**Kick-off: electric water monitor for sprinkler and small fire trucks**

Our truck-building customers still put a crew member on the tank to aim the water. They want a motorised water monitor, aimed from the cab through a wired joystick box. Plan for 600 a year.

**Water**
- At least 300 L/min at 8 bar. Working pressure up to 12 bar.
- A jet that throws 30 m, and a wide fog. Changing from one to the other takes 4 s at most, from the cab.
- Tank water carries grit. The crew must be able to clear the nozzle on the truck.

**Aim**
- Over the working half-circle: from 30° below level to upright. Over the other half: everything from 30° above level.
- Across the half-circle in 15 s, and from level to upright in 5 s.
- Aiming is by eye, in short moves, some dozens an hour.
- With the power off, the aim holds against the jet at 12 bar. A broken control wire must not start a movement.

**Fit**
- The truck offers an upright 50 mm outlet with a flat flange and its own gasket, and six M8 bolts on a 120 mm circle.
- Apart from the cable to the cab, nothing higher than 700 mm above that flange, or further than 400 mm from the outlet's centre line, in any position.
- 14 kg at most with the box, so that one person can lift it into place.
- The cab shelf is 250 x 180 mm.

**Supply**
- 24 V from the truck's battery, and 156 W with everything running. That includes the truck's inlet valve (24 V, 0.5 A), which the box also switches.

**Surroundings**
- Outdoors all year, with road dust, spray and hose washing.

**Cost**
- Aim for a works cost of 600 dollars with the box. Processes and suppliers are open.

The designer's answer:

## What the water does to the machine

1. **Design load: 350 N.** At 8 bar water leaves at about 40 m/s. An effective opening of 145 mm² passes 145 mm² x 40 m/s = 5.8 L/s, or 350 L/min, which leaves room for losses above the 300 asked. At 12 bar the jet pushes back with 2 x 1.2 MPa x 145 mm² = 350 N. The water also parts each 50 mm swivel with 1.2 x π/4 x 50² = 2.4 kN.

2. **All-round cover by tilting over the top.** Endless pan would need slip rings for at least six motor cores round a water passage. I pan from -5° to 195° and tilt from -35° to 160°. The barrel leans over backwards to reach the other half, down to 20° above level. The leads then need only a slack loop. A linear actuator on a lever runs out of leverage well before 195°, so tilt gets a rotary drive too.

3. **The barrel runs beside the pan axis.** Water rises through the pan swivel, follows an S-bend, crosses the tilt swivel sideways and turns through an elbow. The jet's line crosses the tilt axis, so tilt carries no reaction. It passes the pan axis at 98 mm: 350 N x 0.098 m = 34 N m. A bend 98 mm longer would centre the barrel, but its back would stand 253 mm from the pan axis in place of 155, with the tilt drive hung to one side. A forked waterway would need a second tilt swivel. Gearing supplies 34 N m more cheaply.

## Holding aim with the power off

4. **Worm drives.** Spur gears alone would be driven back by the jet and need a brake. I use a one-start worm, module 1.5 on 18 mm, with a 45-tooth wheel. Its lead angle is 4.8° and its efficiency about 40%; below half, it holds itself.
   - Pan needs 34 N m plus about 5 for seals and bearings. A 40 W motor gives 0.136 N m at 2,800 rpm; x 25 x 0.73 x 45 x 0.40 = 45 N m, at 15°/s. A 15:1 gearhead would give only 30 N m.
   - Tilt moves about 4 kg. Even at 150 mm that is 6 N m, plus 5 of drag. A 30 W motor with 15:1 gives 22 N m at 24°/s.
   - The drivers limit these two motors to 2.9 A each. That caps pan at 53 N m.

5. **One swivel, used twice.** The cost aim decides this: pan and tilt share housing, cover, spindle, nut, wheel and worm, so one pattern and one set-up make 1,200 a year. The wheel is fast to the inlet or the elbow, and the housing carries the worm. Both housings therefore bolt to the S-bend by the same flange. The price is that the pan motor rides on the turret, with its leads in the loop.

6. **A hollow spindle carries everything.** It is 304 stainless with a 38.1 mm bore, where 350 L/min flows at 5.1 m/s. It screws into the neck, backs off by less than a turn until a lock screw enters its slot, and so sets the stops' angle wherever the thread starts. One nut clamps stop ring, wheel and bearing.
   - The 6910 bearing takes the 2.4 kN. A level jet loads the 6810 with 350 x 253/44.5 = 2.0 kN, and adds about 1.6 kN sideways on the 6910.
   - A pressure lip seal holds the water. Behind it a gutter with a weep hole, then a grease ring, keep leakage from the gears.

## Jet and fog without changing the flow

7. **A fixed slit and a sliding sleeve.** A moving baffle would change flow and reaction, and need a drive in the water. Here the baffle stands 1.45 mm from the flare. The sleeve slides 25 mm: forward it gathers the sheet into a jet, back it lets the rubber ring's 30 teeth break it into fog. An outside actuator gives 500 N at 8 mm/s, so the change takes 3.1 s. One screw frees the baffle to flush grit.

## Metal at 600 a year

8. **Sand castings in A356** for inlet flange, housings, covers, S-bend, elbow and sleeve. Steel dies with cores would not repay themselves at this volume, and bronze would weigh three times as much against a 14 kg limit. Sand asks for draft, and for cored passages with even walls. The pipes' 5 mm walls see 1.2 x 25/5 = 6 MPa. At the lower bend flange each M6 bolt carries about 1.5 kN: a quarter of 4.3 kN of water, plus 0.46 kN from the jet's 61 N m.

9. **The rest by duty.**
   - Wheel: phosphor bronze, hobbed. Worm: 16MnCr5, case-hardened and polished.
   - Nozzle body: 6061, turned and anodised. Straightener: 6063, extruded, turned and tapped.
   - Stem: 303. Baffle: acetal. Spindle nut: C45. Stop and gland rings: 6061.
   - Front ring: moulded EPDM. Motor caps: injection-moulded HDPE.

## A box that fails still

10. **Control.** A stock ABS enclosure, 200 x 120 x 75 mm, holds two joysticks, a red switch that cuts every drive and a green one for the valve. A stick at rest or a broken wire leaves both inputs of a driver high, which brakes the motor. Reed switches end the travel, and a screw stops it 3° beyond. Current is 2.5 + 2 + 1.5 + 0.5 = 6.5 A, or 156 W; all stalled it is 8.5 A, behind a 10 A fuse.

11. **Cables.** One 13 mm conduit lies in slack loops round the base and rises to the tilt drive. No lead passes through a swivel. Monitor and box part at a twelve-pole connector, and each motor and limit switch has its own plug.

**Bought:** gearmotors, actuator, bearings, seals, O-rings, guide strips, keys, reed switches and magnets, enclosure, joysticks, switches, fuse holder, conduit, connectors, grease nipples, fasteners.

## Making
- Cast, machine, leak-test and paint the castings. Chill the two thick cover ears on each housing. Castings that hold pressure are leak-tested with water at 1.5 x 12 = 18 bar, so that a weak one bursts here and not beside the crew; done before assembly, this spares the swivels' bearings.
- Turn and grind the spindles. Feed the hob radially into the wheels.
- Mould caps and front rings; solder the driver board.

## Assembly and service
1. Lay the cover on the neck. Screw in the spindle with its bearing, and lock it.
2. Fit key, wheel, stop ring and nut. Lower the housing over them: the 71.2 mm wheel passes the 72 mm bearing seat. Press in the lip seal and bolt the cover.
3. Fit stop screw and sensors, wind in the worm, and plug in the gearmotor.
4. Bolt the S-bend to the pan unit and the tilt unit to the S-bend.
5. Build the nozzle, screw it into the elbow, slide on the sleeve, fit its front ring and the screw that retains it, and pin the actuator.
6. Wire the box, tie the harness, trim the reeds and test wet at 12 bar.

A gearmotor comes off by four screws, because its keyed shaft plugs into the worm.

## Check against the brief

| Target | Verdict |
|---|---|
| 300 L/min at 8 bar | Met by calculation: 350 with 8 bar at the nozzle; 300 leaves 2.1 bar for losses, of which two spindles, straightener and throat take about 4 x 0.15 = 0.6 |
| 12 bar | Walls 6 MPa against some 80 for as-cast A356, flange bolts 1.5 kN against at least 4, lip seal rated 25 bar; pan wheel open, see below; each unit to be tested |
| 30 m throw, wide fog | To be tested |
| Jet to fog in 4 s | Met: 3.1 s |
| Clearing grit | Met: one screw, from the front |
| Cover | Met: -35° in front, 20° above level behind |
| Half-circle in 15 s, upright in 5 s | Met: 12 s and under 4 s |
| Short moves, dozens an hour | Heat met: even 60 half-circles of 12 s are 12 minutes an hour, below rated torque |
| Holds without power | Met at rest: the worm's 40% is under half. Not shown under road vibration; if the aim creeps in the test, the motors need brakes |
| Broken control wire | Met: the motor brakes |
| Truck flange | Met: six 9 mm holes on 120 mm |
| 700 mm high | Met: 611 mm, sleeve forward |
| 400 mm radius | Met: 328 mm, barrel level |
| 14 kg | Estimate 11.5 kg; to be weighed |
| Shelf | Met: 200 x 147 mm with the gland; the conduit runs on over the edge |
| 24 V, 156 W | At rated load 156 W, with nothing to spare; missed at 204 W if all start or stall together. The board must cap the total at 6.5 A, or the buyer allow the peak: to be asked |
| Dust, spray, washing | To be tested |
| Frost | Open: water stands above the truck's shut valve. The model needs a drain, unless the truck's outlet has one; buyer to say |
| 600 dollars | Not costed; castings, machining and bought parts need quotes before release. Served by the shared swivel, sand castings, brushed motors, stock enclosure and aiming by eye |

**Weak spots, of which I accept the first**
- Pan has only 15% of torque in hand at 12 bar.
- The pan wheel's teeth bear an estimated 410 MPa at 45 N m, against about 425 for the bronze. A stall at 53 N m takes them to 410 x √(53/45) = 445, which is over, so this stays open. A 2.6 A limit gives 47.5 N m and 421 MPa, still too close for an estimate: the wheel also needs a face wider than its 9.5 mm, or a stronger bronze. Wear needs an endurance test.
- At the current limit the pan gearhead carries 2.9 of its 3 N m; the lower limit would make that 2.6.

Another I don't accept: the conduit loop lies in the open and can be snagged, and whoever climbs up to clear the nozzle could trip on it. I hold back release of the model that follows until a guard round the inlet, within the 400 mm radius and still to be sized with the pan at both ends, encloses the slack; the model still lacks this guard, which adds to the 11.5 kg.

design.py (build123d, millimetres) builds the pieces and their assembly, and ends with product, the parts list, where each made piece names the folder of its shop programs. Its other words: bodies: what moves as one, the first standing still; joins: how the copies of a body hold; joints: a tree, each at 0 in the pose drawn; holds_by: the pair that keeps a setting, or hand, or load; couples: gears, screws, belts and cables; cables: drawn only; order: each copy with the way it comes from, and how far; show: about six seconds of the product at work; stands: false if it is held, hung or bolted down; mounted: what a wall, door or bench holds; beside: lies by the product; yearly: how many are made in a year; spec: the ratings, loads, sizes and flows of such a product; drives: what moves each axis; tools: tool points with their payload. Part 1 of 3:

FILE: design.py
"""Electric truck water monitor: pan and tilt worm drives, a jet and fog nozzle, and a wired joystick box."""
import math

from build123d import *
from build123d.topology import topo_explore_connected_faces


# ---------------------------------------------------------------- axes
PAN_SEAT = 53  # inlet face to the pan housing's cover face
TILT_HEIGHT = 310
TILT_FLANGE = 56  # pan axis to the S-bend's upper flange
BARREL_OFFSET = 98  # pan axis to the barrel's centre line
ELEVATION = 44
PAN_RANGE = (-5, 195)
TILT_RANGE = (-35 - ELEVATION, 160 - ELEVATION)
STROKE = 25

# ---------------------------------------------------------------- worm stage
MODULE, TEETH, PRESSURE_ANGLE, BACKLASH = 1.5, 45, 20, 0.12
WORM_PITCH_D = 18
LEAD = math.pi * MODULE
LEAD_ANGLE = math.degrees(math.atan(MODULE / WORM_PITCH_D))
WHEEL_R = MODULE * TEETH / 2
CENTRES = WHEEL_R + WORM_PITCH_D / 2
WORM_R, WORM_ROOT_R = WORM_PITCH_D / 2 + MODULE, WORM_PITCH_D / 2 - 1.25 * MODULE
FLANK = math.tan(math.radians(PRESSURE_ANGLE))
WORM_GAP = LEAD / 2 - 2.5 * MODULE * FLANK + 0.06  # width of the thread's root
WORM_Z, WHEEL_FACE, THREAD_HALF = 19, 9.5, 10.5  # the worm's flanks are polished and not ground
THROAT_ARC, WHEEL_TIP_R = 10, 35.6  # the teeth wrap the worm on this radius, and touch it in lines across their face

# ---------------------------------------------------------------- swivel: z runs along its axis from the housing's cover face
HOUSING_LENGTH, FLANGE_R, FLANGE_T, FLANGE_BOLT_R = 82, 54, 11, 47
FLANGE_BACK = HOUSING_LENGTH - FLANGE_T
CHAMBER_R, NECK_R, WAIST_R = 43, 38, 35
COVER_T, COVER_BOLT_R, COVER_BOLT_ANGLE, EAR_R = 10, 52.5, -31, 7.5
COVER_BOSS_R, COVER_BOSS_Z, SEAM_H, SEAM_ANGLE = 33, -14, 0.4, 1.4
SHORT_EAR, TALL_EAR, SAND_DRAFT = 18, 34, 1.5
SAND_SLOPE = math.tan(math.radians(SAND_DRAFT))
EARS = (TALL_EAR, SHORT_EAR, SHORT_EAR, SHORT_EAR)
EAR_SEAT_AT, EAR_SEATS = COVER_BOLT_R + 13, [(COVER_BOLT_ANGLE + 90 * k, EARS[k]) for k in (0, 2, 3)]  # seats for the screw heads
M6_CLEAR, M5_CLEAR, M4_CLEAR, WASHER_T = 6.6, 5.3, 4.5, 1.6
THRUST_BEARING, GUIDE_BEARING = (50, 72, 12), (50, 65, 7)  # 6910 and 6810
THRUST_Z, WHEEL_Z, RING_Z, NUT_Z, GUIDE_Z, SEAL_Z = -2, 10, 26, 37, 45, 66
LIP_SEAL = (50, 60, 8)
SPIGOT_R, SPIGOT_LENGTH = LIP_SEAL[1] / 2 - 0.03, 5
HUB_BORE_R, KEY_W, KEY_H, KEY_LENGTH, KEY_Z, KEY_FLOOR, KEYWAY_TOP = 26, 6, 4, 22, 23.5, 23.5, 27.7  # DIN 6885-3
NECK_TOP, LOCK_Z = -15, -26
DOG_SCREW_LENGTH, DOG_D, DOG_LENGTH, DOG_SLOT_W, DOG_FLOOR = 12, 5.5, 4, 5.6, 21.3  # ISO 4028 M8, its point in a slot of the spindle
# The spindle is a hollow stud. It is screwed in to the neck's floor and backed off, by less than a turn, until the lock screw enters its slot.
# That sets the angle of key and stops wherever the threads start, and leaves it within half a pitch of where it is drawn.
# The spindle nut (120 N m, 17 kN) then clamps stop ring, wheel and thrust bearing on the neck's face, whose friction alone bears 68 N m.
SPINDLE_THREAD, NUT_THREAD, FINE_PITCH = 50, 52, 1.5  # M50 x 1.5 in the neck and M52 x 1.5 in the nut
SPINDLE_PLAY, DOG_SLOT_TRAVEL = FINE_PITCH / 2, FINE_PITCH + 0.2
SPINDLE_END, SPINDLE_TOP, THREAD_START, THREAD_END = -42, 76, -8, -20
NECK_FLOOR, NECK_THROAT_R, NECK_SEAL_R = SPINDLE_END - SPINDLE_PLAY, 21.5, 23
SPINDLE_THREADS = [(SPINDLE_THREAD, THREAD_END + 0.5, THREAD_START + FINE_PITCH), (NUT_THREAD, GUIDE_Z - 0.8, NUT_Z - FINE_PITCH)]  # size, tip, run-out
SPINDLE_BORE_R, SPINDLE_GROOVE = 19.05, (NECK_SEAL_R - 1.55, -39.5, -36.8)  # its O-ring keeps the water off thread and lock screw
NUT_R, NUT_FLUTES, NUT_FLUTE_D, NUT_FLUTE_Z = 31, 4, 6.35, 40.3  # flutes for a pin socket
DUST_GROOVE, GREASE_GROOVE = (29.7, -7.7, -5), (26.6, 54.5, 57.2)
LEAK_GROOVE, WEEP_Z, WEEP_D = (28, 58.6, 63), 60, 3  # between the lip seal and the grease ring, drained at its floor
FACE_SEAL, COVER_SEAL = (33.6, HOUSING_LENGTH - 2.1), (38.7, 1.5)
RING_HUB_R, RING_LOBE_R, RING_MID = 30, 34, 32
STOP_ANGLE, SENSOR_SPREAD, OVERRUN, STOP_CUTTER = 110, 20, 3, 4.763
SENSOR_REACH = 5  # degrees before its magnet at which a reed opens; trimmed by screwing it in or out
SCREW_LIFT = 0.3  # stop and retaining screws are run home and backed off by this much
MAGNET_D, MAGNET_T, SENSOR_GAP, SENSOR_LENGTH = 4, 2, 0.7, 13
STUD_DEPTH, STUD_Z = 12, 9
NIPPLE_Z, NIPPLE_BOSS_R, NIPPLE_SEAT, NIPPLE_DEPTH = 24, 8, 53, 8
PAN_LOCK_ANGLE, TILT_LOCK_ANGLE = 270, 360 - ELEVATION

HOUSING_OUTSIDE = [(CHAMBER_R, 0), (CHAMBER_R, 43, 3), (NECK_R, 45, 2), (NECK_R, 61, 2), (WAIST_R, 63.5, 3), (WAIST_R, FLANGE_BACK)]
# One ring of each bearing slides, so that the housing goes on and comes off cold, and takes the guide bearing with it.
SEAT_FIT = 0.02  # the thrust bearing's seat is this much loose and the guide bearing's this much tight
THRUST_SEAT_R, GUIDE_SEAT_R = (THRUST_BEARING[1] + SEAT_FIT) / 2, (GUIDE_BEARING[1] - SEAT_FIT) / 2
END_FLOAT = 0.15  # so that the cover never clamps the bearings through their balls
CHAMBER_END, GUIDE_SEAT_END, LAND_R = RING_Z + 1, GUIDE_Z + GUIDE_BEARING[2], 25.25
HOUSING_BORE = [(COVER_SEAL[0], 0), COVER_SEAL, (36.5, COVER_SEAL[1]), (THRUST_SEAT_R, COVER_SEAL[1] + 0.5), (THRUST_SEAT_R, CHAMBER_END), (RING_LOBE_R + 0.5, CHAMBER_END),
                (RING_LOBE_R + 0.5, 40), (GUIDE_SEAT_R, GUIDE_Z), (GUIDE_SEAT_R, GUIDE_SEAT_END), (30, GUIDE_SEAT_END), (29, GUIDE_SEAT_END + 1), (LAND_R, GUIDE_SEAT_END + 1),
                (LAND_R, SEAL_Z)]
HOUSING_MOUTH = [(FACE_SEAL[0], HOUSING_LENGTH), FACE_SEAL, (30.4, FACE_SEAL[1]), (30, FACE_SEAL[1] - 0.8), (30, SEAL_Z), (LAND_R, SEAL_Z)]
COVER_BORE = [(36.4, 0), (36.03, -0.4), (36.03, THRUST_Z - END_FLOAT), (31, THRUST_Z - END_FLOAT), (31, -2.8), (28.2, -2.8), (28.2, COVER_BOSS_Z)]
COVER_BOSS = [(COVER_BOSS_R - 1, COVER_BOSS_Z), (COVER_BOSS_R, -COVER_T, 1), (COVER_BOSS_R + 2, -COVER_T)]
NECK_SPIGOT = [(27.4, THRUST_Z), (28, THRUST_Z - 1), (28, NECK_TOP), (NECK_R - 0.5, NECK_TOP), (NECK_R, NECK_TOP - 0.5)]
NECK_RELIEF = (SPINDLE_THREAD / 2 + 0.3, THREAD_END - 3, THREAD_END)
NECK_BORE = [(25.5, THRUST_Z), (SPINDLE_THREAD / 2, THRUST_Z - 1.2), (SPINDLE_THREAD / 2, THREAD_END - 1), (24.2, THREAD_END - 1), (24.2, -32), (NECK_SEAL_R, -34),
             (NECK_SEAL_R, NECK_FLOOR), (NECK_THROAT_R, NECK_FLOOR)]
JOURNAL_R, SEAL_LAND_R, HUB_SEAT_R = 25.005, 24.99, HUB_BORE_R - 0.03  # k5 in the thrust bearing, g6 in the guide bearing
SPINDLE_LOWER = [(22.2, SPINDLE_END), (NECK_SEAL_R - 0.05, SPINDLE_END + 1.2), (NECK_SEAL_R - 0.05, -32), (23.9, -31), (23.9, SPINDLE_THREADS[0][1]),
                 (SPINDLE_THREAD / 2 - 0.02, SPINDLE_THREADS[0][1] + 1.1), (SPINDLE_THREAD / 2 - 0.02, THRUST_Z - 1), (JOURNAL_R, THRUST_Z - 0.5), (JOURNAL_R, WHEEL_Z + 1),
                 (25.6, WHEEL_Z + 1), (HUB_SEAT_R, WHEEL_Z + 1.4)]
SPINDLE_UPPER = [(24.3, SPINDLE_TOP), (SEAL_LAND_R, SPINDLE_TOP - 1.5), (SEAL_LAND_R, SPINDLE_THREADS[1][1]), (HUB_SEAT_R, SPINDLE_THREADS[1][1] - 1)]
NUT_OUTSIDE = [(27.4, GUIDE_Z), (27.4, GUIDE_Z - 0.7), (NUT_R - 0.5, GUIDE_Z - 0.7), (NUT_R, GUIDE_Z - 1.2), (NUT_R, NUT_Z)]  # its land bears the guide bearing's inner ring
WHEEL_THROAT = [(WHEEL_TIP_R, WORM_Z - 2.3), (35, WORM_Z, WORM_PITCH_D / 2 - MODULE), (WHEEL_TIP_R, WORM_Z + 2.3)]
WHEEL_BLANK = [(29.2, WHEEL_Z), (29.2, WORM_Z - WHEEL_FACE / 2), (WHEEL_TIP_R, WORM_Z - WHEEL_FACE / 2), *WHEEL_THROAT, (WHEEL_TIP_R, WORM_Z + WHEEL_FACE / 2),
               (RING_HUB_R, WORM_Z + WHEEL_FACE / 2), (RING_HUB_R, RING_Z)]

# ---------------------------------------------------------------- worm shaft and gearmotor: z runs along the worm from the wheel's centre plane
TUNNEL_R, TUNNEL_NECK_R, TUNNEL_END, TUNNEL_BORE_R, KNOCK_OUT_D, KNOCK_OUT_Z = 17, 18.6, -29, 11, 8, -36
PLATE_BACK, PLATE_FACE, FRAME, FRAME_BOLT_R, SHAFT_OFFSET = 63, 71, 60, 35, 10  # 2GN gearhead: four M4 on a 70 mm circle
# At the pan's peak the worm thrusts with 1.6 kN on the double-row bearing (static rating 3.5 kN), and bears with 0.7 kN on the needles (5 kN).
END_BEARING, WORM_BEARING = (10, 14, 10), (15, 28, 10)  # BK1010 and 3902
END_SEAT_Z, TUNNEL_FLOOR, WORM_BEARING_Z, WORM_END = -22.5, -11, 54, 67
END_SEAT_D, END_SEAT_MOUTH, GLAND_Z = END_BEARING[1] - SEAT_FIT, END_SEAT_Z + END_BEARING[2], WORM_BEARING_Z + WORM_BEARING[2]
CLIP_GROOVE = (7.15, GLAND_Z, GLAND_Z + 1.1)  # DIN 471 15
SHAFT_D, SHAFT_LENGTH, PILOT_D, SHAFT_KEY_W, SHAFT_KEY_LENGTH = 8, 32, 24, 3, 20  # DIN 6885 key
SOCKET_D, SOCKET_FLOOR, WORM_KEYWAY_TOP, CHIP_HOLE_Z, CHIP_HOLE_D = 8.1, 36, 5.4, 39, 4  # the keyed shaft plugs in, with more play than its pilot has
NEEDLE_TRACK_R = END_BEARING[0] / 2 - 0.003  # h5
WORM_INNER = [(4.4, END_SEAT_Z + 1.5), (NEEDLE_TRACK_R, END_SEAT_Z + 2.5), (NEEDLE_TRACK_R, -THREAD_HALF - 1), (7, -THREAD_HALF - 1),
              (WORM_R, -THREAD_HALF + 0.5), (WORM_R, THREAD_HALF - 0.5), (7, THREAD_HALF + 1), (7, 22), (8.5, 25)]
WORM_OUTER = [(7, WORM_END), (7.503, WORM_END - 0.6), (7.503, WORM_BEARING_Z), (8.5, WORM_BEARING_Z), (8.5, 25)]
GLAND_RING = [(WORM_BEARING[1] / 2 - 0.5, GLAND_Z), (WORM_BEARING[1] / 2 - 0.02, GLAND_Z + 0.5), (WORM_BEARING[1] / 2 - 0.02, PLATE_FACE)]
GLAND_RING_BORE = [(PILOT_D / 2, PLATE_FACE), (PILOT_D / 2, GLAND_Z)]
PLATE_SEAL = (16, PLATE_FACE - 1.15)
WEB, WEB_END = 28, 39
TUNNEL_NOSE = [(0, TUNNEL_END), (TUNNEL_R, TUNNEL_END + 0.7, 3), (TUNNEL_R, TUNNEL_END + 4), (0, TUNNEL_END + 4)]
TUNNEL_NECK = [(TUNNEL_R, WEB_END), (TUNNEL_R, PLATE_BACK - 14, 8), (TUNNEL_NECK_R, PLATE_BACK - 10, 8), (TUNNEL_NECK_R, PLATE_BACK + 1)]
TUNNEL_BORE = [(KNOCK_OUT_D / 2, KNOCK_OUT_Z), (KNOCK_OUT_D / 2, END_SEAT_Z), (END_SEAT_D / 2, END_SEAT_Z), (END_SEAT_D / 2, END_SEAT_MOUTH),
               (TUNNEL_BORE_R, TUNNEL_FLOOR), (TUNNEL_BORE_R, WORM_BEARING_Z), (WORM_BEARING[1] / 2, WORM_BEARING_Z), (WORM_BEARING[1] / 2, PLATE_SEAL[1] - 0.4),
               (WORM_BEARING[1] / 2 + 0.4, PLATE_SEAL[1]), PLATE_SEAL, (PLATE_SEAL[0], PLATE_FACE)]
GEARHEAD_LENGTH, MOTOR_FLANGE_T, MOTOR_END = 40.5, 4.5, 139
CAP_LENGTH, CAP_WALL, CAP_SPOUT_Z, CAP_SPOUT_R, CAP_LEAD_D = 35, 2, 10, 37, 4.4
PAN_SPOUT_ANGLE, TILT_SPOUT_ANGLE = 222, 135
CAP_OUTSIDE = [(0, CAP_WALL - 1), (11.5, CAP_WALL - 1), (12.5, CAP_WALL), (31.6, CAP_WALL, 6), (31.9, -20), (32.5, -21), (32.7, CAP_WALL - CAP_LENGTH)]
CAP_BEAD = [(30, -27), (29.7, -26), (29.7, -25), (29.95, -24.2), (29.95, -23.4), (29.5, -22.4)]  # snaps over the lip of the motor's end bell
CAP_INSIDE = [(30.1, CAP_WALL - CAP_LENGTH), *CAP_BEAD, (29.25, 0, 4), (13.3, 0), (12.3, -1), (0, -1)]

# ---------------------------------------------------------------- inlet and S-bend
INLET_R, INLET_T, INLET_BOLT_R, INLET_HOLES, INLET_HOLE_D = 70, 11, 60, 6, 9
PIPE_R, WATER_R = 30, 25
INLET_OUTSIDE = [(NECK_R, INLET_T, 4), (INLET_R - 0.6, INLET_T), (INLET_R, INLET_T - 0.6), (INLET_R, 0.6), (INLET_R - 0.6, 0)]
INLET_MOUTH = [(WATER_R + 1, 0), (WATER_R, 1), (NECK_THROAT_R, NECK_FLOOR + PAN_SEAT - 2)]  # DN50
BEND_RISE = TILT_HEIGHT - PAN_SEAT - HOUSING_LENGTH
BEND_FOOT, LOWER_BEND_R, RIB_T, RIM_PAD_R = 18, 55, 5, 2.5
UPPER_BEND_Y = TILT_FLANGE + BEND_FOOT
UPPER_BEND_R = (BEND_RISE - BEND_FOOT - LOWER_BEND_R) / 2
BEND_FLANGE = [(FLANGE_R, 0), (FLANGE_R, FLANGE_T + 0.3, 1.5), (PIPE_R, FLANGE_T + 2.4, 4), (PIPE_R, BEND_FOOT)]
BEND_RIBS = [[(-43, 10), (-24, 10), (-18, 42), (-24.5, 42)],
             [(24, 10), (43, 10), (39, 28, 16), (52, 46), (24, 46)],
             [(62, 99), (99, 99), (99, 149), (62, 149)]]
SPOT_FACE_R, SPOT_FACE_AT, SPOT_FACE_T = 20, 59.5, 3  # seats for the screw heads, cut from behind

# ---------------------------------------------------------------- barrel: z runs along it from the tilt axis, x toward the actuator
SWIVEL_Y = TILT_FLANGE - HOUSING_LENGTH + BARREL_OFFSET  # barrel centre line to the tilt housing's cover face
ELBOW_R, SOCKET_R, SOCKET_Z, SOCKET_END = 34, 34.5, 77, 104
ELBOW_COLLAR = [(NECK_R, -32, 3), (PIPE_R, -36.2, 2.5), (PIPE_R, ELBOW_R - SWIVEL_Y)]
WATERWAY_Z = NECK_FLOOR - 4  # where the cored bend opens out behind the neck's floor
LOCK_BOSS_R, LOCK_BOSS_TOP = 6.5, 42
NOZZLE_THREAD = 58  # M58 x 1.5
SOCKET_BORE = [(30.4, SOCKET_END), (30, SOCKET_END - 0.5), (30, 100.3), (NOZZLE_THREAD / 2, 99.3), (NOZZLE_THREAD / 2, 80)]
SOCKET_RELIEF = (29.4, 80, 84)
ROD_X, REAR_PIN_Z, FRONT_PIN_Z, ROD_D = 59.5, 42, 185, 20
POST_FOOT, POST_TOP, POST_LENGTH, POST_W, POST_CHEEK, FORK_W, FORK_CUTTER = 20, 68.5, 19.5, 31, 54, 20.4, 15.875
BODY_START, COLLAR_END, BODY_STEP, BODY_END, BODY_R, NOSE_R, THROAT_R = 86, 122, 226, 262, 28, 24, 19.05
BODY_REAR = [(27.9, BODY_START), (29, BODY_START + 1.1), (29, SOCKET_END), (33.7, SOCKET_END), (34.2, SOCKET_END + 0.5), (34.2, COLLAR_END - 1.5)]
SLIDE_GAP = 0.2  # the sleeve rides on two guide strips, and never touches the body
BODY_FRONT = [(NOSE_R - 0.4, BODY_END), (NOSE_R, BODY_END - 0.4), (NOSE_R, BODY_STEP), (BODY_R - 0.9, BODY_STEP), (BODY_R - SLIDE_GAP, BODY_STEP - 2),
              (BODY_R - SLIDE_GAP, COLLAR_END), (32.7, COLLAR_END), (34.2, COLLAR_END - 1.5)]
BODY_GROOVE = (27.85, 100.5, SOCKET_END)
SLIDE_GROOVES = [(25.85, z, z + 3.6) for z in (162, 217)]  # the rear O-ring wipes the sleeve's bore, the front one holds the water back
STRIP_T, STRIP_W = 1.55, 4  # ISO 10766
STRIP_GROOVES = [(bore - STRIP_T - 0.03, z, z + STRIP_W) for bore, z in ((BODY_R, 168), (NOSE_R + SLIDE_GAP, 254.5))]
VANES_Z, VANES_END, VANES_R, VANES, VANE_T, VANE_HUB_R, VANE_RIM_R = 146, 186, 23, 6, 1.8, 8, 20.5
BODY_BORE = [(VANES_R + 1.5, BODY_START), (VANES_R + 0.3, BODY_START + 3), (VANES_R + 0.3, 158), (VANES_R, 160), (VANES_R, VANES_END), (THROAT_R, VANES_END)]
BODY_FLARE = [(THROAT_R + 3.5, BODY_END), (THROAT_R, BODY_END - 3.5)]
VANES_OUTSIDE = [(VANES_R - 0.2, VANES_Z), (VANES_R - 0.2, 162), (VANES_R + 0.04, 163), (VANES_R + 0.04, VANES_END - 1), (VANES_R - 0.4, VANES_END)]
# The retaining screw runs in a groove all round the body, which is simply screwed home at any angle; the actuator keeps the sleeve from turning.
RETAINER_D, RETAINER_LENGTH, RETAINER_OVERRUN = 5, 20, 1  # the actuator switches off before the groove ends
RETAINER_GROOVE = (25.5, FRONT_PIN_Z - RETAINER_D / 2 - RETAINER_OVERRUN, FRONT_PIN_Z + STROKE + RETAINER_D / 2 + RETAINER_OVERRUN)
VANES_TAP = 22
STEM_R, STEM_THREAD, STEM_TAIL, BAFFLE_Z, BAFFLE_SEAT = 6, 8, 16, BODY_END - 24, BODY_END - 7.5
STEM_SPIGOT_R, STEM_TAP, BAFFLE_WASHER = 5, 14, (6.4, 18, WASHER_T)  # ISO 7093 M6
STEM_RELIEF = (3.1, VANES_END - 2.5, VANES_END)
STEM_REAR = [(STEM_THREAD / 2 - 0.9, VANES_END - STEM_TAIL), (STEM_THREAD / 2, VANES_END - STEM_TAIL + 0.9), (STEM_THREAD / 2, VANES_END), (STEM_R, VANES_END)]
STEM_FRONT = [(STEM_SPIGOT_R - 0.4, BAFFLE_SEAT), (STEM_SPIGOT_R - 0.03, BAFFLE_SEAT - 0.6), (STEM_SPIGOT_R - 0.03, BAFFLE_Z), (STEM_R, BAFFLE_Z)]
STEM_FLATS = (10, 200, 210)  # across flats, from, to
BAFFLE_R, BAFFLE_FACE = 21.5, BODY_END + 7
# The slit between baffle and flare is 1.45 mm, 169 mm2; at a discharge coefficient of 0.86 it passes 350 L/min at 0.8 MPa.
BAFFLE_OUTSIDE = [(STEM_R + 0.5, BAFFLE_Z), (8.5, BAFFLE_Z + 4), (8.5, BODY_END - 12), (BAFFLE_R, BODY_END + 1), (BAFFLE_R, BAFFLE_FACE - 0.5), (BAFFLE_R - 0.5, BAFFLE_FACE)]
BAFFLE_DISH = [(19, BAFFLE_FACE), (17, BAFFLE_FACE - 6), (9.25, BAFFLE_SEAT + 5), (9.25, BAFFLE_SEAT)]  # its screw comes out from the front, to flush grit
SLEEVE_Z, SLEEVE_END, SLEEVE_R, BAND_R, BAND, RING_SEAT_Z = 134, 265, 34.2, 36, (170, 195), 224
SLEEVE_OUTSIDE = [(SLEEVE_R - 1, SLEEVE_Z), (SLEEVE_R, SLEEVE_Z + 1), (SLEEVE_R, BAND[0] - 0.2), (BAND_R, BAND[0] + 0.2, 0.6), (BAND_R, BAND[1] - 0.2, 0.6),
                  (SLEEVE_R + 0.6, BAND[1] + 0.2), (SLEEVE_R + 0.6, RING_SEAT_Z)]
SLEEVE_NOSE = [(27.5, SLEEVE_END), (27.5, SLEEVE_END - 5), (31, SLEEVE_END - 8.5), (31, RING_SEAT_Z), (SLEEVE_R + 0.6, RING_SEAT_Z)]
SLEEVE_BORE = [(BODY_R + 0.8, SLEEVE_Z), (BODY_R, SLEEVE_Z + 2), (BODY_R, BODY_STEP + 1.5), (NOSE_R + 0.8, BODY_STEP + 1.5), (NOSE_R + SLIDE_GAP, BODY_STEP + 3),
               (NOSE_R + SLIDE_GAP, SLEEVE_END - 2.8)]
SLEEVE_FLARE = [(27, SLEEVE_END), SLEEVE_BORE[-1]]
BEAD_GROOVE = (30, SLEEVE_END - 16, SLEEVE_END - 10)
TIP_Z, RIM_R, RIB_R, FLUTE_R, RIB_Z, RIBS, SCALLOPS, FOG_TEETH = 274, 35.5, 38, 36.6, (242, 268), 12, 6, 30
FOG_TOOTH = [(29.3, SLEEVE_END + 1), (RIM_R - 1.1, TIP_Z - 3), (RIM_R - 1.1, TIP_Z - 0.3), (30.4, TIP_Z - 2), (29.3, TIP_Z - 4)]
RING_OUTSIDE = [(RIM_R - 0.3, RING_SEAT_Z), (RIM_R - 0.3, 234), (FLUTE_R, RIB_Z[0] - 2), (FLUTE_R, RIB_Z[1]), (RIB_R, RIB_Z[1] + 1), (RIB_R, TIP_Z, 2.5)]
SCALLOP = [(RIM_R - 0.1, 234.5), (RIB_R + 0.2, 252), (RIB_R + 4, 252), (RIB_R + 4, 234.5)]
RING_BORE_R, RING_BEAD_R = SLEEVE_NOSE[2][0] - 0.3, BEAD_GROOVE[0] - 0.3  # stretched on
RING_INSIDE = [(RIM_R - 1.5, TIP_Z), (29, SLEEVE_END + 2), *SLEEVE_NOSE[:2], (RING_BORE_R, SLEEVE_NOSE[2][1]), (RING_BORE_R, BEAD_GROOVE[2] - 0.1), (RING_BEAD_R, BEAD_GROOVE[2] - 0.5),
               (RING_BEAD_R, BEAD_GROOVE[1] + 0.2), (RING_BORE_R, BEAD_GROOVE[1] + 0.2), (RING_BORE_R, RING_SEAT_Z)]

# ---------------------------------------------------------------- linear actuator, in the barrel's frame
ACTUATOR_MOTOR_X, ACTUATOR_BELLY, GEARCASE_Z, TUBE_Z, TUBE_END, CAP_END, ROD_Z = 94, 38, 52.5, 73, 147, 156, 80
ACTUATOR_SEAM_Z = GEARCASE_Z + 14.5
GROMMET = Plane((105, 15, 61), z_dir=(0.7, 0.7, 0))

# ---------------------------------------------------------------- control box, a stock enclosure: origin in the middle of its underside
BOX_L, BOX_W, BOX_H, BOX_RIM, BOX_CORNER_R, BOX_WALL, DRAFT = 200, 120, 75, 59.4, 5, 3, 1
BOX_AT, BOX_ANGLE, BOX_POST, SLOPE = (347, -54), 8, 11, math.tan(math.radians(DRAFT))
GASKET_T, GASKET_GAP = 1.5, 1.15
GASKET_HOLE_D, GASKET_LIP, LID_SKIRT = 5.9, 1.1, 1
FIXING_D, FIXING_DEPTH = 3.4, 14  # pilots under the corner posts, outside the gasket, for the cab's 4.2 mm screws
LID_Z, LID_SCREW_INSET = BOX_RIM + GASKET_GAP, 6
LID_SCREWS = [(sx * (BOX_L / 2 - LID_SCREW_INSET), sy * (BOX_W / 2 - LID_SCREW_INSET)) for sx in (-1, 1) for sy in (-1, 1)]
LID_SCREW_SEAT, LID_PILOT = LID_Z + 4, 13
STICKS, SWITCHES, PANEL_HOLE_D = [(-58, 28), (58, 28)], [(-44, -28), (44, -28)], 22.5
STICK_PIVOT, STICK_SWING, STICK_BEZEL = 9, 15, (22.2, 28, 2.5)
POWER_KNOB_ANGLE, VALVE_KNOB_ANGLE = 85, -20
BLOCK_DEPTH = 40
GLAND_AT, FUSE_AT, GLAND_HOLE_D, FUSE_HOLE_D = (0, 22), (-27, 15), 20.5, 12.5
BOARD_L, BOARD_W, BOARD_T, BOARD_Y, BOARD_Z = 160, 66, 1.6, 17, 11
BOARD_HOLES = [(x, y) for x in (-75, -25, 25, 75) for y in (-28, 28)]
HEADERS = {"supply": (-60, -25), "motors": (0, -25), "limits": (43, -25), "valve": (60, -25), "aim stick": (-8, 26), "spray stick": (12, 26), "valve switch": (70.5, 14)}

# ---------------------------------------------------------------- harness
CONDUIT_D, LEAD_D, CONDUIT_TIE_Z, CONDUIT_Z = 13, 4.5, 58, 49
POST_TIE_X, TIE_EYE = 42, (12, -12.8)
PLUGS, PLUG_H = [((430, 135), 20), ((420, 165), 30)], 12
TRUNK_AT, TRUNK_ANGLE, TRUNK_R, TRUNK_HALF = (345, 180), 35, 12.5, 40  # the connector at which monitor and box part
LEAD_PLUG_R, LEAD_PLUG_HALF = 4, 15
# each lead's connector: its middle, and the way from the device to the conduit
LEAD_PLUGS = {"pan motor": ((7, 130, 50), (0, -1, 0)), "tilt motor": ((-96, -4, 232), (1, 0, 0)), "actuator": ((-47, -52, 256), (0, 1, 0)),
              "pan limit 1": ((-25, 76, 98), (-1, 0, 0)), "pan limit 2": ((-25, 76, 88), (-1, 0, 0)),
              "tilt limit 1": ((-54, 19, 268), (0, 0, -1)), "tilt limit 2": ((-44, 21, 268), (0, 0, -1))}


# ================================================================ helpers
def polar(radius, angle):
    return radius * math.cos(math.radians(angle)), radius * math.sin(math.radians(angle))


FLANGE_BOLTS = [polar(FLANGE_BOLT_R, 45 + 90 * k) for k in range(4)]
COVER_BOLTS = [polar(COVER_BOLT_R, COVER_BOLT_ANGLE + 90 * k) for k in range(4)]
COVER_STUDS, COVER_SCREWS = COVER_BOLTS[:2], COVER_BOLTS[2:]
FRAME_BOLTS = [(SHAFT_OFFSET + x, y) for x, y in (polar(FRAME_BOLT_R, 45 + 90 * k) for k in range(4))]
WORM_PLANE = Plane((CENTRES, 0, WORM_Z), x_dir=(0, 0, 1), z_dir=(0, 1, 0))
ELBOW_SWIVEL = Plane((0, -SWIVEL_Y, 0), x_dir=(1, 0, 0), z_dir=(0, -1, 0))
BEND_ENDS = [Plane.XY, Plane((0, TILT_FLANGE, BEND_RISE), x_dir=(1, 0, 0), z_dir=(0, 1, 0))]
FRONT_WALL = Plane((0, -BOX_W / 2 + BOX_RIM * SLOPE, 0), x_dir=(1, 0, 0), z_dir=(0, -1, -SLOPE))


def outline(points, plane):
    """A sketch through the corners; a third number rounds that corner."""
    points = [p for p, q in zip(points, [*points[1:], points[0]]) if p[:2] != q[:2]]
    with BuildSketch(plane) as sketch:
        Polygon(*[p[:2] for p in points], align=None)
        for p in points:
            if len(p) > 2:
                fillet(sketch.vertices().sort_by_distance((p[0], p[1], 0))[0], p[2])
    return sketch.sketch


def half_section(points, about=Plane.XY):
    """The half section through (radius, height) corners, to revolve about a plane's normal."""
    return outline(points, Plane(about.origin, x_dir=about.x_dir, z_dir=-about.y_dir))


def normal(plane):
    return Axis(plane.origin, plane.z_dir)


def band(inner, outer, low, high):
    return [(inner, low), (outer, low), (outer, high), (inner, high)]


def filled(points):
    """The corners closed on the axis."""
    return [(0, points[0][1]), *points, (0, points[-1][1])]


def radial(angle, radius, z):
    """The plane that faces outward at that angle, radius and height."""
    return Plane((*polar(radius, angle), z), x_dir=(0, 0, 1), z_dir=(*polar(1, angle), 0))


def cover_sketch(plane):
    """The cover's outline. Three of its ears run on to the parting plane, so that the housing leaves the sand."""
    with BuildSketch(plane) as sketch:
        Circle(CHAMBER_R)
        with PolarLocations(COVER_BOLT_R - 6, 4, COVER_BOLT_ANGLE):
            SlotCenterToCenter(12, 2 * EAR_R)
        for x, y in (COVER_STUDS[0], *COVER_SCREWS):
            with Locations((x, y)):
                tangent = polar(EAR_R, math.copysign(90 - math.copysign(SAND_DRAFT, x), y))
                corners = [tangent, (-x, tangent[1] + math.copysign((abs(x) + abs(tangent[0])) * SAND_SLOPE, y)), (-x, -y / 2), (0, 0)]
                Polygon(*(corners if x * y > 0 else corners[::-1]), align=None)
        fillet([v for v in sketch.vertices() if abs(math.hypot(v.X, v.Y) - CHAMBER_R) < 0.01 and abs(v.Y) > 1], 4)
    return sketch.sketch


def ear(place, height):
    """One of the housing's ears, with its top drafted and blended in."""
    x, y = place
    with BuildPart() as part:
        with BuildSketch():
            add(cover_sketch(Plane.XY))
            with Locations(Rot(0, 0, math.degrees(math.atan2(y, x)) + 5)):
                Polygon((0, 0), polar(100, -43), polar(100, 43), align=None, mode=Mode.INTERSECT)
        extrude(amount=height + 6)
        revolve(half_section(filled([(62, 0), (62, height + 0.1), (CHAMBER_R - 0.2, height + 1.2, 3), (CHAMBER_R - 0.2, height + 5)])), Axis.Z, mode=Mode.INTERSECT)
    return part.part


def seam(points, angle, about=Plane.XY):
    """The fine ridge that the mould's parting leaves along a round casting's outline."""
    ridge = [(r + SEAM_H, z) for r, z, *_ in points] + [(r - 2, z) for r, z, *_ in points[::-1]]
    with BuildPart() as part:
        revolve(half_section(ridge, Plane(about.location * Rot(0, 0, angle - SEAM_ANGLE / 2))), normal(about), SEAM_ANGLE)
    return part.part


def post_sketch(z):
    with BuildSketch(Plane((POST_FOOT, 0, z), x_dir=(0, 1, 0), z_dir=(1, 0, 0))) as sketch:
        RectangleRounded(POST_W + 2.8, POST_LENGTH, 3)
    return sketch.sketch


def fork_cuts(z):
    """What is milled from an actuator post: the U for the rod, and both cheeks."""
    with BuildSketch(Plane.XY.offset(z)) as sketch:
        with Locations((ROD_X + FORK_W / 2, 0)):
            SlotCenterToCenter(FORK_W, FORK_W)
        with Locations(*[(POST_CHEEK + 10, side * (POST_W + FORK_CUTTER) / 2) for side in (-1, 1)]):
            SlotCenterToCenter(20, FORK_CUTTER)
    return sketch.sketch


def inside_corners(part):
    """The sharp edges where two faces of a casting meet in a hollow."""
    found = []
    for edge in part.edges():
        faces, at = [Face(f) for f in topo_explore_connected_faces(edge, part)], edge.position_at(0.5)
        if len(faces) == 2:
            a, b = (face.normal_at(at) for face in faces)
            if a.dot(b) < 0.95 and part.is_inside(at + (a - b).normalized() * 0.2):
                found.append(edge)
    return found


# ================================================================ castings
def make_inlet_flange():
    drop = [(r, z + PAN_SEAT) for r, z in NECK_SPIGOT]
    bore = [(r, z + PAN_SEAT) for r, z in NECK_BORE]
    with BuildPart() as inlet:
        revolve(half_section([*drop, *INLET_OUTSIDE, *INLET_MOUTH, *bore[::-1]]), Axis.Z)
        revolve(half_section(band(0, *NECK_RELIEF), Plane.XY.offset(PAN_SEAT)), Axis.Z, mode=Mode.SUBTRACT)
        with Locations((0, 0, INLET_T)), PolarLocations(INLET_BOLT_R, INLET_HOLES):
            Hole(INLET_HOLE_D / 2, INLET_T)
        with Locations(radial(PAN_LOCK_ANGLE, NECK_R, LOCK_Z + PAN_SEAT)):
            Hole(4, NECK_R - 20)
    return inlet.part


def housing_body():
    """The housing's outside, as it leaves the sand."""
    with BuildPart() as body:
        revolve(half_section(filled([*HOUSING_OUTSIDE, (FLANGE_R, FLANGE_BACK), (FLANGE_R, HOUSING_LENGTH)])), Axis.Z)
        with BuildSketch(radial(180, NIPPLE_SEAT, NIPPLE_Z)):
            Circle(NIPPLE_BOSS_R)
        extrude(amount=-15, taper=-8)
        fillet([edge for edge in inside_corners(body.part) if edge.position_at(0.5).Z < NIPPLE_Z + 12], 3)
        # worm tunnel on the web that carries it, and the motor plate
        with BuildSketch(WORM_PLANE.offset(TUNNEL_END + 4)):
            Circle(TUNNEL_R)
            x, y = polar(TUNNEL_R, SAND_DRAFT)
            Polygon((x, y), (-x, y), (-x - WEB * SAND_SLOPE, y - WEB), (x + WEB * SAND_SLOPE, y - WEB), align=None)
        extrude(amount=WEB_END - TUNNEL_END - 4)
        fillet([edge for edge in inside_corners(body.part) if WORM_Z + TUNNEL_R - 1 < edge.position_at(0.5).Z < WORM_Z + TUNNEL_R + 2], 3)
        revolve(half_section(TUNNEL_NOSE, WORM_PLANE), normal(WORM_PLANE))
        revolve(half_section(filled(TUNNEL_NECK), WORM_PLANE), normal(WORM_PLANE))
        with BuildSketch(WORM_PLANE.offset(PLATE_BACK)):
            with Locations((SHAFT_OFFSET + 0.5, 0)):
                RectangleRounded(FRAME - 1, FRAME, 4)
        extrude(amount=PLATE_FACE - PLATE_BACK)
        for place, height in zip(COVER_BOLTS, EARS):
            add(ear(place, height))
        add(seam([(CHAMBER_R, SHORT_EAR + 4), (CHAMBER_R, 42), (NECK_R, 45.5), (NECK_R, 60.5), (WAIST_R, 64), (WAIST_R, FLANGE_BACK - 4)], 270))
        for angle in (90, 270):
            add(seam([(FLANGE_R, FLANGE_BACK + 0.5), (FLANGE_R, HOUSING_LENGTH - 0.5)], angle))
    return body.part


def make_housing():
    with BuildPart() as housing:
        add(housing_body())
        for angle, height in EAR_SEATS:
            with Locations((*polar(EAR_SEAT_AT, angle), height)):
                Cylinder(SPOT_FACE_R, SPOT_FACE_T, align=(Align.CENTER, Align.CENTER, Align.MIN), mode=Mode.SUBTRACT)
        # swivel bore
        revolve(half_section(filled([*HOUSING_BORE, *HOUSING_MOUTH[-2::-1]])), Axis.Z, mode=Mode.SUBTRACT)
        for groove in (GREASE_GROOVE, LEAK_GROOVE):
            revolve(half_section(band(0, *groove)), Axis.Z, mode=Mode.SUBTRACT)
        revolve(half_section(filled(TUNNEL_BORE), WORM_PLANE), normal(WORM_PLANE), mode=Mode.SUBTRACT)
        with Locations(*[(x, y, HOUSING_LENGTH) for x, y in FLANGE_BOLTS]):
            Hole(M6_CLEAR / 2, FLANGE_T)
        with Locations(*COVER_SCREWS):
            Hole(M6_CLEAR / 2, SHORT_EAR)
        with Locations(COVER_STUDS[0]):
            Hole(3, TALL_EAR)
        with Locations(COVER_STUDS[1]):
            Hole(3, STUD_DEPTH)
        with Locations(WORM_PLANE.offset(PLATE_FACE)), Locations(*FRAME_BOLTS):
            Hole(M4_CLEAR / 2, PLATE_FACE - PLATE_BACK)
        with Locations(radial(180, NIPPLE_SEAT, NIPPLE_Z)):
            CounterBoreHole(2.5, 3, NIPPLE_DEPTH, 20)
        with Locations(radial(STOP_ANGLE, CHAMBER_R, RING_MID)):
            Hole(4, 12)
        with Locations(*[radial(STOP_ANGLE + side * SENSOR_SPREAD, CHAMBER_R, RING_MID) for side in (-1, 1)]):
            Hole(2.5, 12)
        with Locations(radial(0, NECK_R, WEEP_Z)):
            Hole(WEEP_D / 2, 12)
    return housing.part


def make_cover():
    with BuildPart() as cover:
        extrude(cover_sketch(Plane.XY), -COVER_T)
        revolve(half_section(filled(COVER_BOSS)), Axis.Z)
        revolve(half_section(filled(COVER_BORE)), Axis.Z, mode=Mode.SUBTRACT)
        revolve(half_section(band(0, *DUST_GROOVE)), Axis.Z, mode=Mode.SUBTRACT)
        with Locations(*COVER_BOLTS):
            Hole(M6_CLEAR / 2, COVER_T)
    return cover.part


def bend_pipe(radius):
    """The S-bend's centre line with a round section of that radius."""
    with BuildPart() as pipe:
        with BuildLine(Plane.YZ) as path:
            knee = BEND_FOOT + LOWER_BEND_R
            CenterArc((LOWER_BEND_R, BEND_FOOT), LOWER_BEND_R, 180, -90)
            Line((LOWER_BEND_R, knee), (UPPER_BEND_Y, knee))
            CenterArc((UPPER_BEND_Y, knee + UPPER_BEND_R), UPPER_BEND_R, -90, 180)
        with BuildSketch(Plane.XY.offset(BEND_FOOT)):
            Circle(radius)
        sweep(path=path.line)
    return pipe.part


def bend_body():
    """The S-bend's outside, as it leaves the sand."""
    with BuildPart() as body:
        add(bend_pipe(PIPE_R))
        for end in BEND_ENDS:
            revolve(half_section(filled(BEND_FLANGE), end), normal(end))
        for rib in BEND_RIBS:
            extrude(outline(rib, Plane.YZ), RIB_T / 2, both=True)
        fillet(inside_corners(body.part), 2.5)
        for end in BEND_ENDS:
            for angle in (90, 270):
                add(seam([(FLANGE_R, 0.5), (FLANGE_R, FLANGE_T - 1.5)], angle, end))
            with BuildSketch(Plane(end.location * radial(0, FLANGE_R + SEAM_H, FLANGE_T / 2).location)):
                Circle(RIM_PAD_R)
            extrude(amount=-1, taper=-10)
    return body.part


def make_s_bend():
    spigot = [(0, 0), (0, -SPIGOT_LENGTH), (SPIGOT_R - 0.6, -SPIGOT_LENGTH), (SPIGOT_R, -SPIGOT_LENGTH + 0.6), (SPIGOT_R, 0)]
    with BuildPart() as bend:
        add(bend_body())
        add(bend_pipe(WATER_R), mode=Mode.SUBTRACT)
        for end in BEND_ENDS:
            revolve(half_section(spigot, end), normal(end))
            revolve(half_section(band(0, WATER_R, -SPIGOT_LENGTH, BEND_FOOT), end), normal(end), mode=Mode.SUBTRACT)
            with BuildSketch(end.offset(FLANGE_T)):
                with PolarLocations(SPOT_FACE_AT, 4, 45):
                    Circle(SPOT_FACE_R)
            extrude(amount=SPOT_FACE_T, mode=Mode.SUBTRACT)
            with Locations(end), Locations(*FLANGE_BOLTS):
                Hole(M6_CLEAR / 2, FLANGE_T)
    return bend.part


def elbow_pipe(radius, end):
    """The elbow's quarter turn, and its straight run on to that end."""
    with BuildPart() as pipe:
        with BuildSketch(Plane.XY.offset(ELBOW_R)) as section:
            Circle(radius)
        revolve(axis=Axis((0, -ELBOW_R, ELBOW_R), (1, 0, 0)), revolution_arc=-90)
        extrude(section.sketch, end - ELBOW_R)
    return pipe.part


def elbow_body():
    """The elbow's outside, as it leaves the sand."""
    with BuildPart() as body:
        add(elbow_pipe(PIPE_R, SOCKET_Z - 9))
        extrude(post_sketch(REAR_PIN_Z), POST_TOP - POST_FOOT, taper=1)
        fillet(inside_corners(body.part), 3)
        revolve(half_section(filled([(NECK_R, NECK_TOP - 0.5), *ELBOW_COLLAR]), ELBOW_SWIVEL), normal(ELBOW_SWIVEL))
        revolve(half_section(filled([(PIPE_R, SOCKET_Z - 9), (PIPE_R, SOCKET_Z - 6, 4), (SOCKET_R, SOCKET_Z, 4), (SOCKET_R, SOCKET_END)])), Axis.Z)
        with BuildSketch(Plane(ELBOW_SWIVEL.location * radial(180, LOCK_BOSS_TOP, LOCK_Z).location)):
            Circle(LOCK_BOSS_R)
        extrude(amount=-9, taper=-4)
    return body.part


def make_elbow():
    with BuildPart() as elbow:
        add(elbow_body())
        revolve(half_section(filled(NECK_SPIGOT), ELBOW_SWIVEL), normal(ELBOW_SWIVEL))
        add(elbow_waterway(SOCKET_RELIEF[1]), mode=Mode.SUBTRACT)
        revolve(half_section(filled([*NECK_BORE, (NECK_THROAT_R, WATERWAY_Z - 3)]), ELBOW_SWIVEL), normal(ELBOW_SWIVEL), mode=Mode.SUBTRACT)
        revolve(half_section(band(0, *NECK_RELIEF), ELBOW_SWIVEL), normal(ELBOW_SWIVEL), mode=Mode.SUBTRACT)
        revolve(half_section(filled(SOCKET_BORE)), Axis.Z, mode=Mode.SUBTRACT)
        revolve(half_section(band(0, *SOCKET_RELIEF)), Axis.Z, mode=Mode.SUBTRACT)
        extrude(fork_cuts(REAR_PIN_Z), POST_LENGTH / 2 + 1, both=True, mode=Mode.SUBTRACT)
        with Locations(Plane((ROD_X, 0, REAR_PIN_Z), z_dir=(0, 1, 0))):
            Hole(M5_CLEAR / 2, POST_W)
        with Locations(ELBOW_SWIVEL.location * radial(180, LOCK_BOSS_TOP, LOCK_Z).location):
            Hole(4, LOCK_BOSS_TOP - 20)
    return elbow.part


def elbow_waterway(end):
    """The cored passage, from the neck's floor on."""
    with BuildPart() as way:
        add(elbow_pipe(WATER_R, end))
        split(bisect_by=ELBOW_SWIVEL.offset(WATERWAY_Z), keep=Keep.BOTTOM)
    return way.part


def sleeve_body():
    """The sleeve's outside, as it leaves the sand."""
    with BuildPart() as body:
        revolve(half_section(filled(SLEEVE_OUTSIDE)), Axis.Z)
        extrude(post_sketch(FRONT_PIN_Z), POST_TOP - POST_FOOT, taper=1)
        fillet([edge for edge in inside_corners(body.part) if edge.length < POST_W], 2.5)
    return body.part


def make_sleeve():
    with BuildPart() as sleeve:
        add(sleeve_body())
        revolve(half_section(filled(SLEEVE_NOSE[:-1])), Axis.Z)
        revolve(half_section(filled([*SLEEVE_BORE, SLEEVE_FLARE[0]])), Axis.Z, mode=Mode.SUBTRACT)
        revolve(half_section(band(BEAD_GROOVE[0], BAND_R, *BEAD_GROOVE[1:])), Axis.Z, mode=Mode.SUBTRACT)
        extrude(fork_cuts(FRONT_PIN_Z), POST_LENGTH / 2 + 1, both=True, mode=Mode.SUBTRACT)
        with Locations(Plane((ROD_X, 0, FRONT_PIN_Z), z_dir=(0, 1, 0))):
            Hole(M5_CLEAR / 2, POST_W)
        with Locations(radial(0, ROD_X - FORK_W / 2, FRONT_PIN_Z)):
            Hole(RETAINER_D / 2, ROD_X - FORK_W / 2 - BODY_R + 2)
    return sleeve.part

# ================================================================ swivel parts
def make_spindle():
    bore = [(SPINDLE_BORE_R + 1, SPINDLE_TOP), (SPINDLE_BORE_R, SPINDLE_TOP - 1), (SPINDLE_BORE_R, SPINDLE_END + 1), (SPINDLE_BORE_R + 1, SPINDLE_END)]
    with BuildPart() as spindle:
        revolve(half_section([*SPINDLE_LOWER, *SPINDLE_UPPER[::-1], *bore]), Axis.Z)
        revolve(half_section(band(SPINDLE_GROOVE[0], 26, *SPINDLE_GROOVE[1:])), Axis.Z, mode=Mode.SUBTRACT)
        with BuildSketch(radial(0, KEY_FLOOR, KEY_Z)):
            SlotOverall(KEY_LENGTH, KEY_W)
        with BuildSketch(radial(0, DOG_FLOOR, LOCK_Z)):
            SlotCenterToCenter(DOG_SLOT_TRAVEL, DOG_SLOT_W)
        extrude(amount=5, mode=Mode.SUBTRACT)
    return spindle.part


def make_spindle_nut():
    with BuildPart() as nut:
        revolve(half_section([*NUT_OUTSIDE, (NUT_THREAD / 2, NUT_Z), (NUT_THREAD / 2, GUIDE_Z)]), Axis.Z)
        with BuildSketch(Plane.XY.offset(NUT_FLUTE_Z)):
            with PolarLocations(NUT_R, NUT_FLUTES):
                Circle(NUT_FLUTE_D / 2)
        extrude(amount=GUIDE_Z - NUT_FLUTE_Z, mode=Mode.SUBTRACT)
    return nut.part


def hub_bore(low, high):
    return [(HUB_BORE_R + 0.5, high), (HUB_BORE_R, high - 0.5), (HUB_BORE_R, low + 0.3), (HUB_BORE_R + 0.3, low)]


def keyway_sketch(z):
    with BuildSketch(Plane.XY.offset(z)) as sketch:
        Rectangle(KEYWAY_TOP, KEY_W, align=(Align.MIN, Align.CENTER))
    return sketch.sketch


def throat_rise(z):
    """How far the teeth stand out at that distance from the wheel's centre plane."""
    return THROAT_ARC - math.sqrt(THROAT_ARC ** 2 - z ** 2)


def tooth_gap_sketch(z):
    """The involute gap beside the tooth on x, at that distance from the centre plane."""
    base, root = WHEEL_R * math.cos(math.radians(PRESSURE_ANGLE)), WHEEL_R - 1.25 * MODULE + throat_rise(z)
    involute = lambda r: math.degrees(math.tan(math.acos(base / r)) - math.acos(base / r))
    half = lambda r: 90 / TEETH + math.degrees((BACKLASH / 2 - throat_rise(z) * FLANK) / WHEEL_R) - involute(WHEEL_R) + involute(r)
    middle = 180 / TEETH + math.degrees(z * math.tan(math.radians(LEAD_ANGLE)) / WHEEL_R)
    radii = [root + (WHEEL_TIP_R + 0.4 - root) * share for share in (0, 0.2, 0.55, 1)]
    with BuildSketch(Plane.XY.offset(WORM_Z + z)) as sketch:
        with BuildLine():
            for side in (-1, 1):
                Spline(*[polar(r, middle + side * half(r)) for r in radii])
            for r in (radii[0], radii[-1]):
                Line(polar(r, middle - half(r)), polar(r, middle + half(r)))
        make_face()
    return sketch.sketch


def make_worm_wheel():
    with BuildPart() as gap:
        loft([tooth_gap_sketch((WHEEL_FACE / 2 + 0.2) * k / 3) for k in range(-3, 4)])
    with BuildPart() as wheel:
        revolve(half_section([*WHEEL_BLANK, *hub_bore(WHEEL_Z, RING_Z)]), Axis.Z)
        with PolarLocations(0, TEETH):
            add(gap.part, mode=Mode.SUBTRACT)
        extrude(keyway_sketch(WHEEL_Z), RING_Z - WHEEL_Z, mode=Mode.SUBTRACT)
    return wheel.part


def make_worm():
    mouth = WORM_GAP / 2 + (WORM_R + 0.2 - WORM_ROOT_R) * FLANK
    with BuildPart() as groove:
        with BuildLine() as turn:
            Helix(LEAD, LEAD, WORM_ROOT_R)
        with BuildSketch(Plane.XZ):
            Polygon((WORM_ROOT_R, -WORM_GAP / 2), (WORM_R + 0.2, -mouth), (WORM_R + 0.2, mouth), (WORM_ROOT_R, WORM_GAP / 2), align=None)
        sweep(path=turn.line, is_frenet=True)
    with BuildPart() as worm:
        revolve(half_section(filled([*WORM_INNER, *WORM_OUTER[-2::-1]])), Axis.Z)
        for k in range(-3, 3):
            with Locations((0, 0, k * LEAD)):
                add(groove.part, mode=Mode.SUBTRACT)
        revolve(half_section(band(CLIP_GROOVE[0], 9, *CLIP_GROOVE[1:])), Axis.Z, mode=Mode.SUBTRACT)
        with Locations((0, 0, WORM_END)):
            CounterSinkHole(SOCKET_D / 2, SOCKET_D / 2 + 0.5, WORM_END - SOCKET_FLOOR, 90)
        with Locations(radial(0, 8.5, CHIP_HOLE_Z)):
            Hole(CHIP_HOLE_D / 2, 7)
        with BuildSketch(Plane.XY.offset(CHIP_HOLE_Z)):
            Rectangle(WORM_KEYWAY_TOP, SHAFT_KEY_W, align=(Align.MIN, Align.CENTER))
        extrude(amount=WORM_END - CHIP_HOLE_Z, mode=Mode.SUBTRACT)
    return worm.part


def make_gland_ring():
    with BuildPart() as ring:
        revolve(half_section([*GLAND_RING, *GLAND_RING_BORE]), Axis.Z)
    return ring.part


def ring_layout(lock_angle, travel):
    """From the keyway: the middle of a stop ring's cut-away, half its sweep, and the two magnets."""
    middle = STOP_ANGLE - lock_angle + sum(travel) / 2
    half = (travel[1] - travel[0]) / 2
    return middle % 360, half + OVERRUN, [(middle + side * (half + SENSOR_SPREAD + SENSOR_REACH)) % 360 for side in (-1, 1)]


PAN_RING, TILT_RING = ring_layout(PAN_LOCK_ANGLE, PAN_RANGE), ring_layout(TILT_LOCK_ANGLE, TILT_RANGE)


def stop_faces(middle, half):
    """The cutter's line at each end of the cut-away, from the hub outward. It leaves a face that the stop screw's point meets with its whole side."""
    return [[(Rot(0, 0, middle + side * half) * Pos(r, side * (DOG_D - STOP_CUTTER) / 2)).position for r in (RING_HUB_R + SCREW_LIFT, RING_LOBE_R + 1)] for side in (-1, 1)]


def stop_ring(middle, half, magnets):
    with BuildPart() as ring:
        revolve(half_section([(RING_LOBE_R, RING_Z), (RING_LOBE_R, NUT_Z), *hub_bore(RING_Z, NUT_Z)]), Axis.Z)
        extrude(keyway_sketch(RING_Z), NUT_Z - RING_Z, mode=Mode.SUBTRACT)
        with BuildSketch(Plane.XY.offset(RING_Z)):
            SlotArc(Edge.make_circle(RING_HUB_R + STOP_CUTTER / 2, start_angle=middle - half, end_angle=middle + half), STOP_CUTTER)
            for inner, outer in stop_faces(middle, half):
                SlotCenterPoint((inner + outer) / 2, outer, STOP_CUTTER)
        extrude(amount=NUT_Z - RING_Z, mode=Mode.SUBTRACT)
        with Locations(*[radial(angle, RING_LOBE_R, RING_MID) for angle in magnets]):
            Hole(MAGNET_D / 2 + 0.05, MAGNET_T + 0.1)
    return ring.part


def make_pan_stop_ring():
    return stop_ring(*PAN_RING)


def make_tilt_stop_ring():
    return stop_ring(*TILT_RING)


# ================================================================ nozzle
def make_nozzle_body():
    with BuildPart() as body:
        revolve(half_section([*BODY_REAR, *BODY_FRONT[::-1], *BODY_FLARE, *BODY_BORE[::-1]]), Axis.Z)
        for root, low, high in (BODY_GROOVE, RETAINER_GROOVE, *SLIDE_GROOVES, *STRIP_GROOVES):
            revolve(half_section(band(root, 30, low, high)), Axis.Z, mode=Mode.SUBTRACT)
    return body.part


def vane_windows(plane):
    """The water passages of the straightener's extruded section."""
    with BuildSketch(plane) as sketch:
        Circle(VANE_RIM_R)
        Circle(VANE_HUB_R, mode=Mode.SUBTRACT)
        with PolarLocations(VANE_RIM_R / 2 + 1, VANES):
            Rectangle(VANE_RIM_R, VANE_T, mode=Mode.SUBTRACT)
        fillet(sketch.vertices(), 1)
    return sketch.sketch


def make_straightener():
    with BuildPart() as vanes:
        revolve(half_section(filled(VANES_OUTSIDE)), Axis.Z)
        extrude(vane_windows(Plane.XY.offset(VANES_Z)), VANES_END - VANES_Z, mode=Mode.SUBTRACT)
        with Locations((0, 0, VANES_END)):
            Hole(STEM_THREAD / 2, VANES_TAP)
    return vanes.part


def make_stem():
    with BuildPart() as stem:
        revolve(half_section(filled([*STEM_REAR, *STEM_FRONT[::-1]])), Axis.Z)
        revolve(half_section(band(STEM_RELIEF[0], STEM_R + 1, *STEM_RELIEF[1:])), Axis.Z, mode=Mode.SUBTRACT)
        with Locations((0, 0, BAFFLE_SEAT)):
            Hole(3, STEM_TAP)
        with BuildSketch(Plane.XY.offset(STEM_FLATS[1])):
            with PolarLocations(STEM_FLATS[0] / 2 + 1, 2):
                Rectangle(2, 2 * STEM_R)
        extrude(amount=STEM_FLATS[2] - STEM_FLATS[1], mode=Mode.SUBTRACT)
    return stem.part


def make_baffle():
    with BuildPart() as baffle:
        revolve(half_section([(STEM_SPIGOT_R, BAFFLE_Z), *BAFFLE_OUTSIDE, *BAFFLE_DISH, (STEM_SPIGOT_R, BAFFLE_SEAT)]), Axis.Z)
    return baffle.part


def make_front_ring():
    with BuildPart() as ring:
        revolve(half_section([*RING_OUTSIDE, *RING_INSIDE]), Axis.Z)
        # grip ribs: a wide and a narrow one in turn
        with BuildPart(mode=Mode.PRIVATE) as ribs:
            revolve(half_section([(RIM_R, RIB_Z[0] - 2), (FLUTE_R, RIB_Z[0] - 2), (RIB_R, RIB_Z[0]), (RIB_R, RIB_Z[1] + 1), (RIM_R, RIB_Z[1] + 1)]), Axis.Z)
            with BuildSketch(Plane.XY.offset(RING_SEAT_Z)):
                with PolarLocations(RIB_R - 1, RIBS):
                    Rectangle(6, 8)
                with PolarLocations(RIB_R - 1, RIBS, 180 / RIBS):
                    Rectangle(6, 3)
            extrude(amount=TIP_Z - RING_SEAT_Z, mode=Mode.INTERSECT)
        add(ribs.part)
        # scallops that give the grip its wavy rear edge
        with BuildPart(mode=Mode.PRIVATE) as scallop:
            extrude(outline(SCALLOP, Plane.XZ), 18, both=True)
        with PolarLocations(0, SCALLOPS):
            add(scallop.part, mode=Mode.SUBTRACT)
        # teeth that break the sheet of water into fog
        with BuildPart(mode=Mode.PRIVATE) as tooth:
            extrude(outline(FOG_TOOTH, Plane.XZ), 1.3, both=True)
        with PolarLocations(0, FOG_TEETH):
            add(tooth.part)
    return ring.part


# ================================================================ mouldings
def make_motor_cap():
    spout = radial(0, CAP_SPOUT_R, -CAP_SPOUT_Z)
    with BuildPart() as cap:
        revolve(half_section([*CAP_OUTSIDE, *CAP_INSIDE]), Axis.Z)
        with BuildSketch(spout):
            Circle(4)
        extrude(amount=-6.5, taper=-3)
        with Locations(spout):
            Hole(CAP_LEAD_D / 2, 9)
    return cap.part
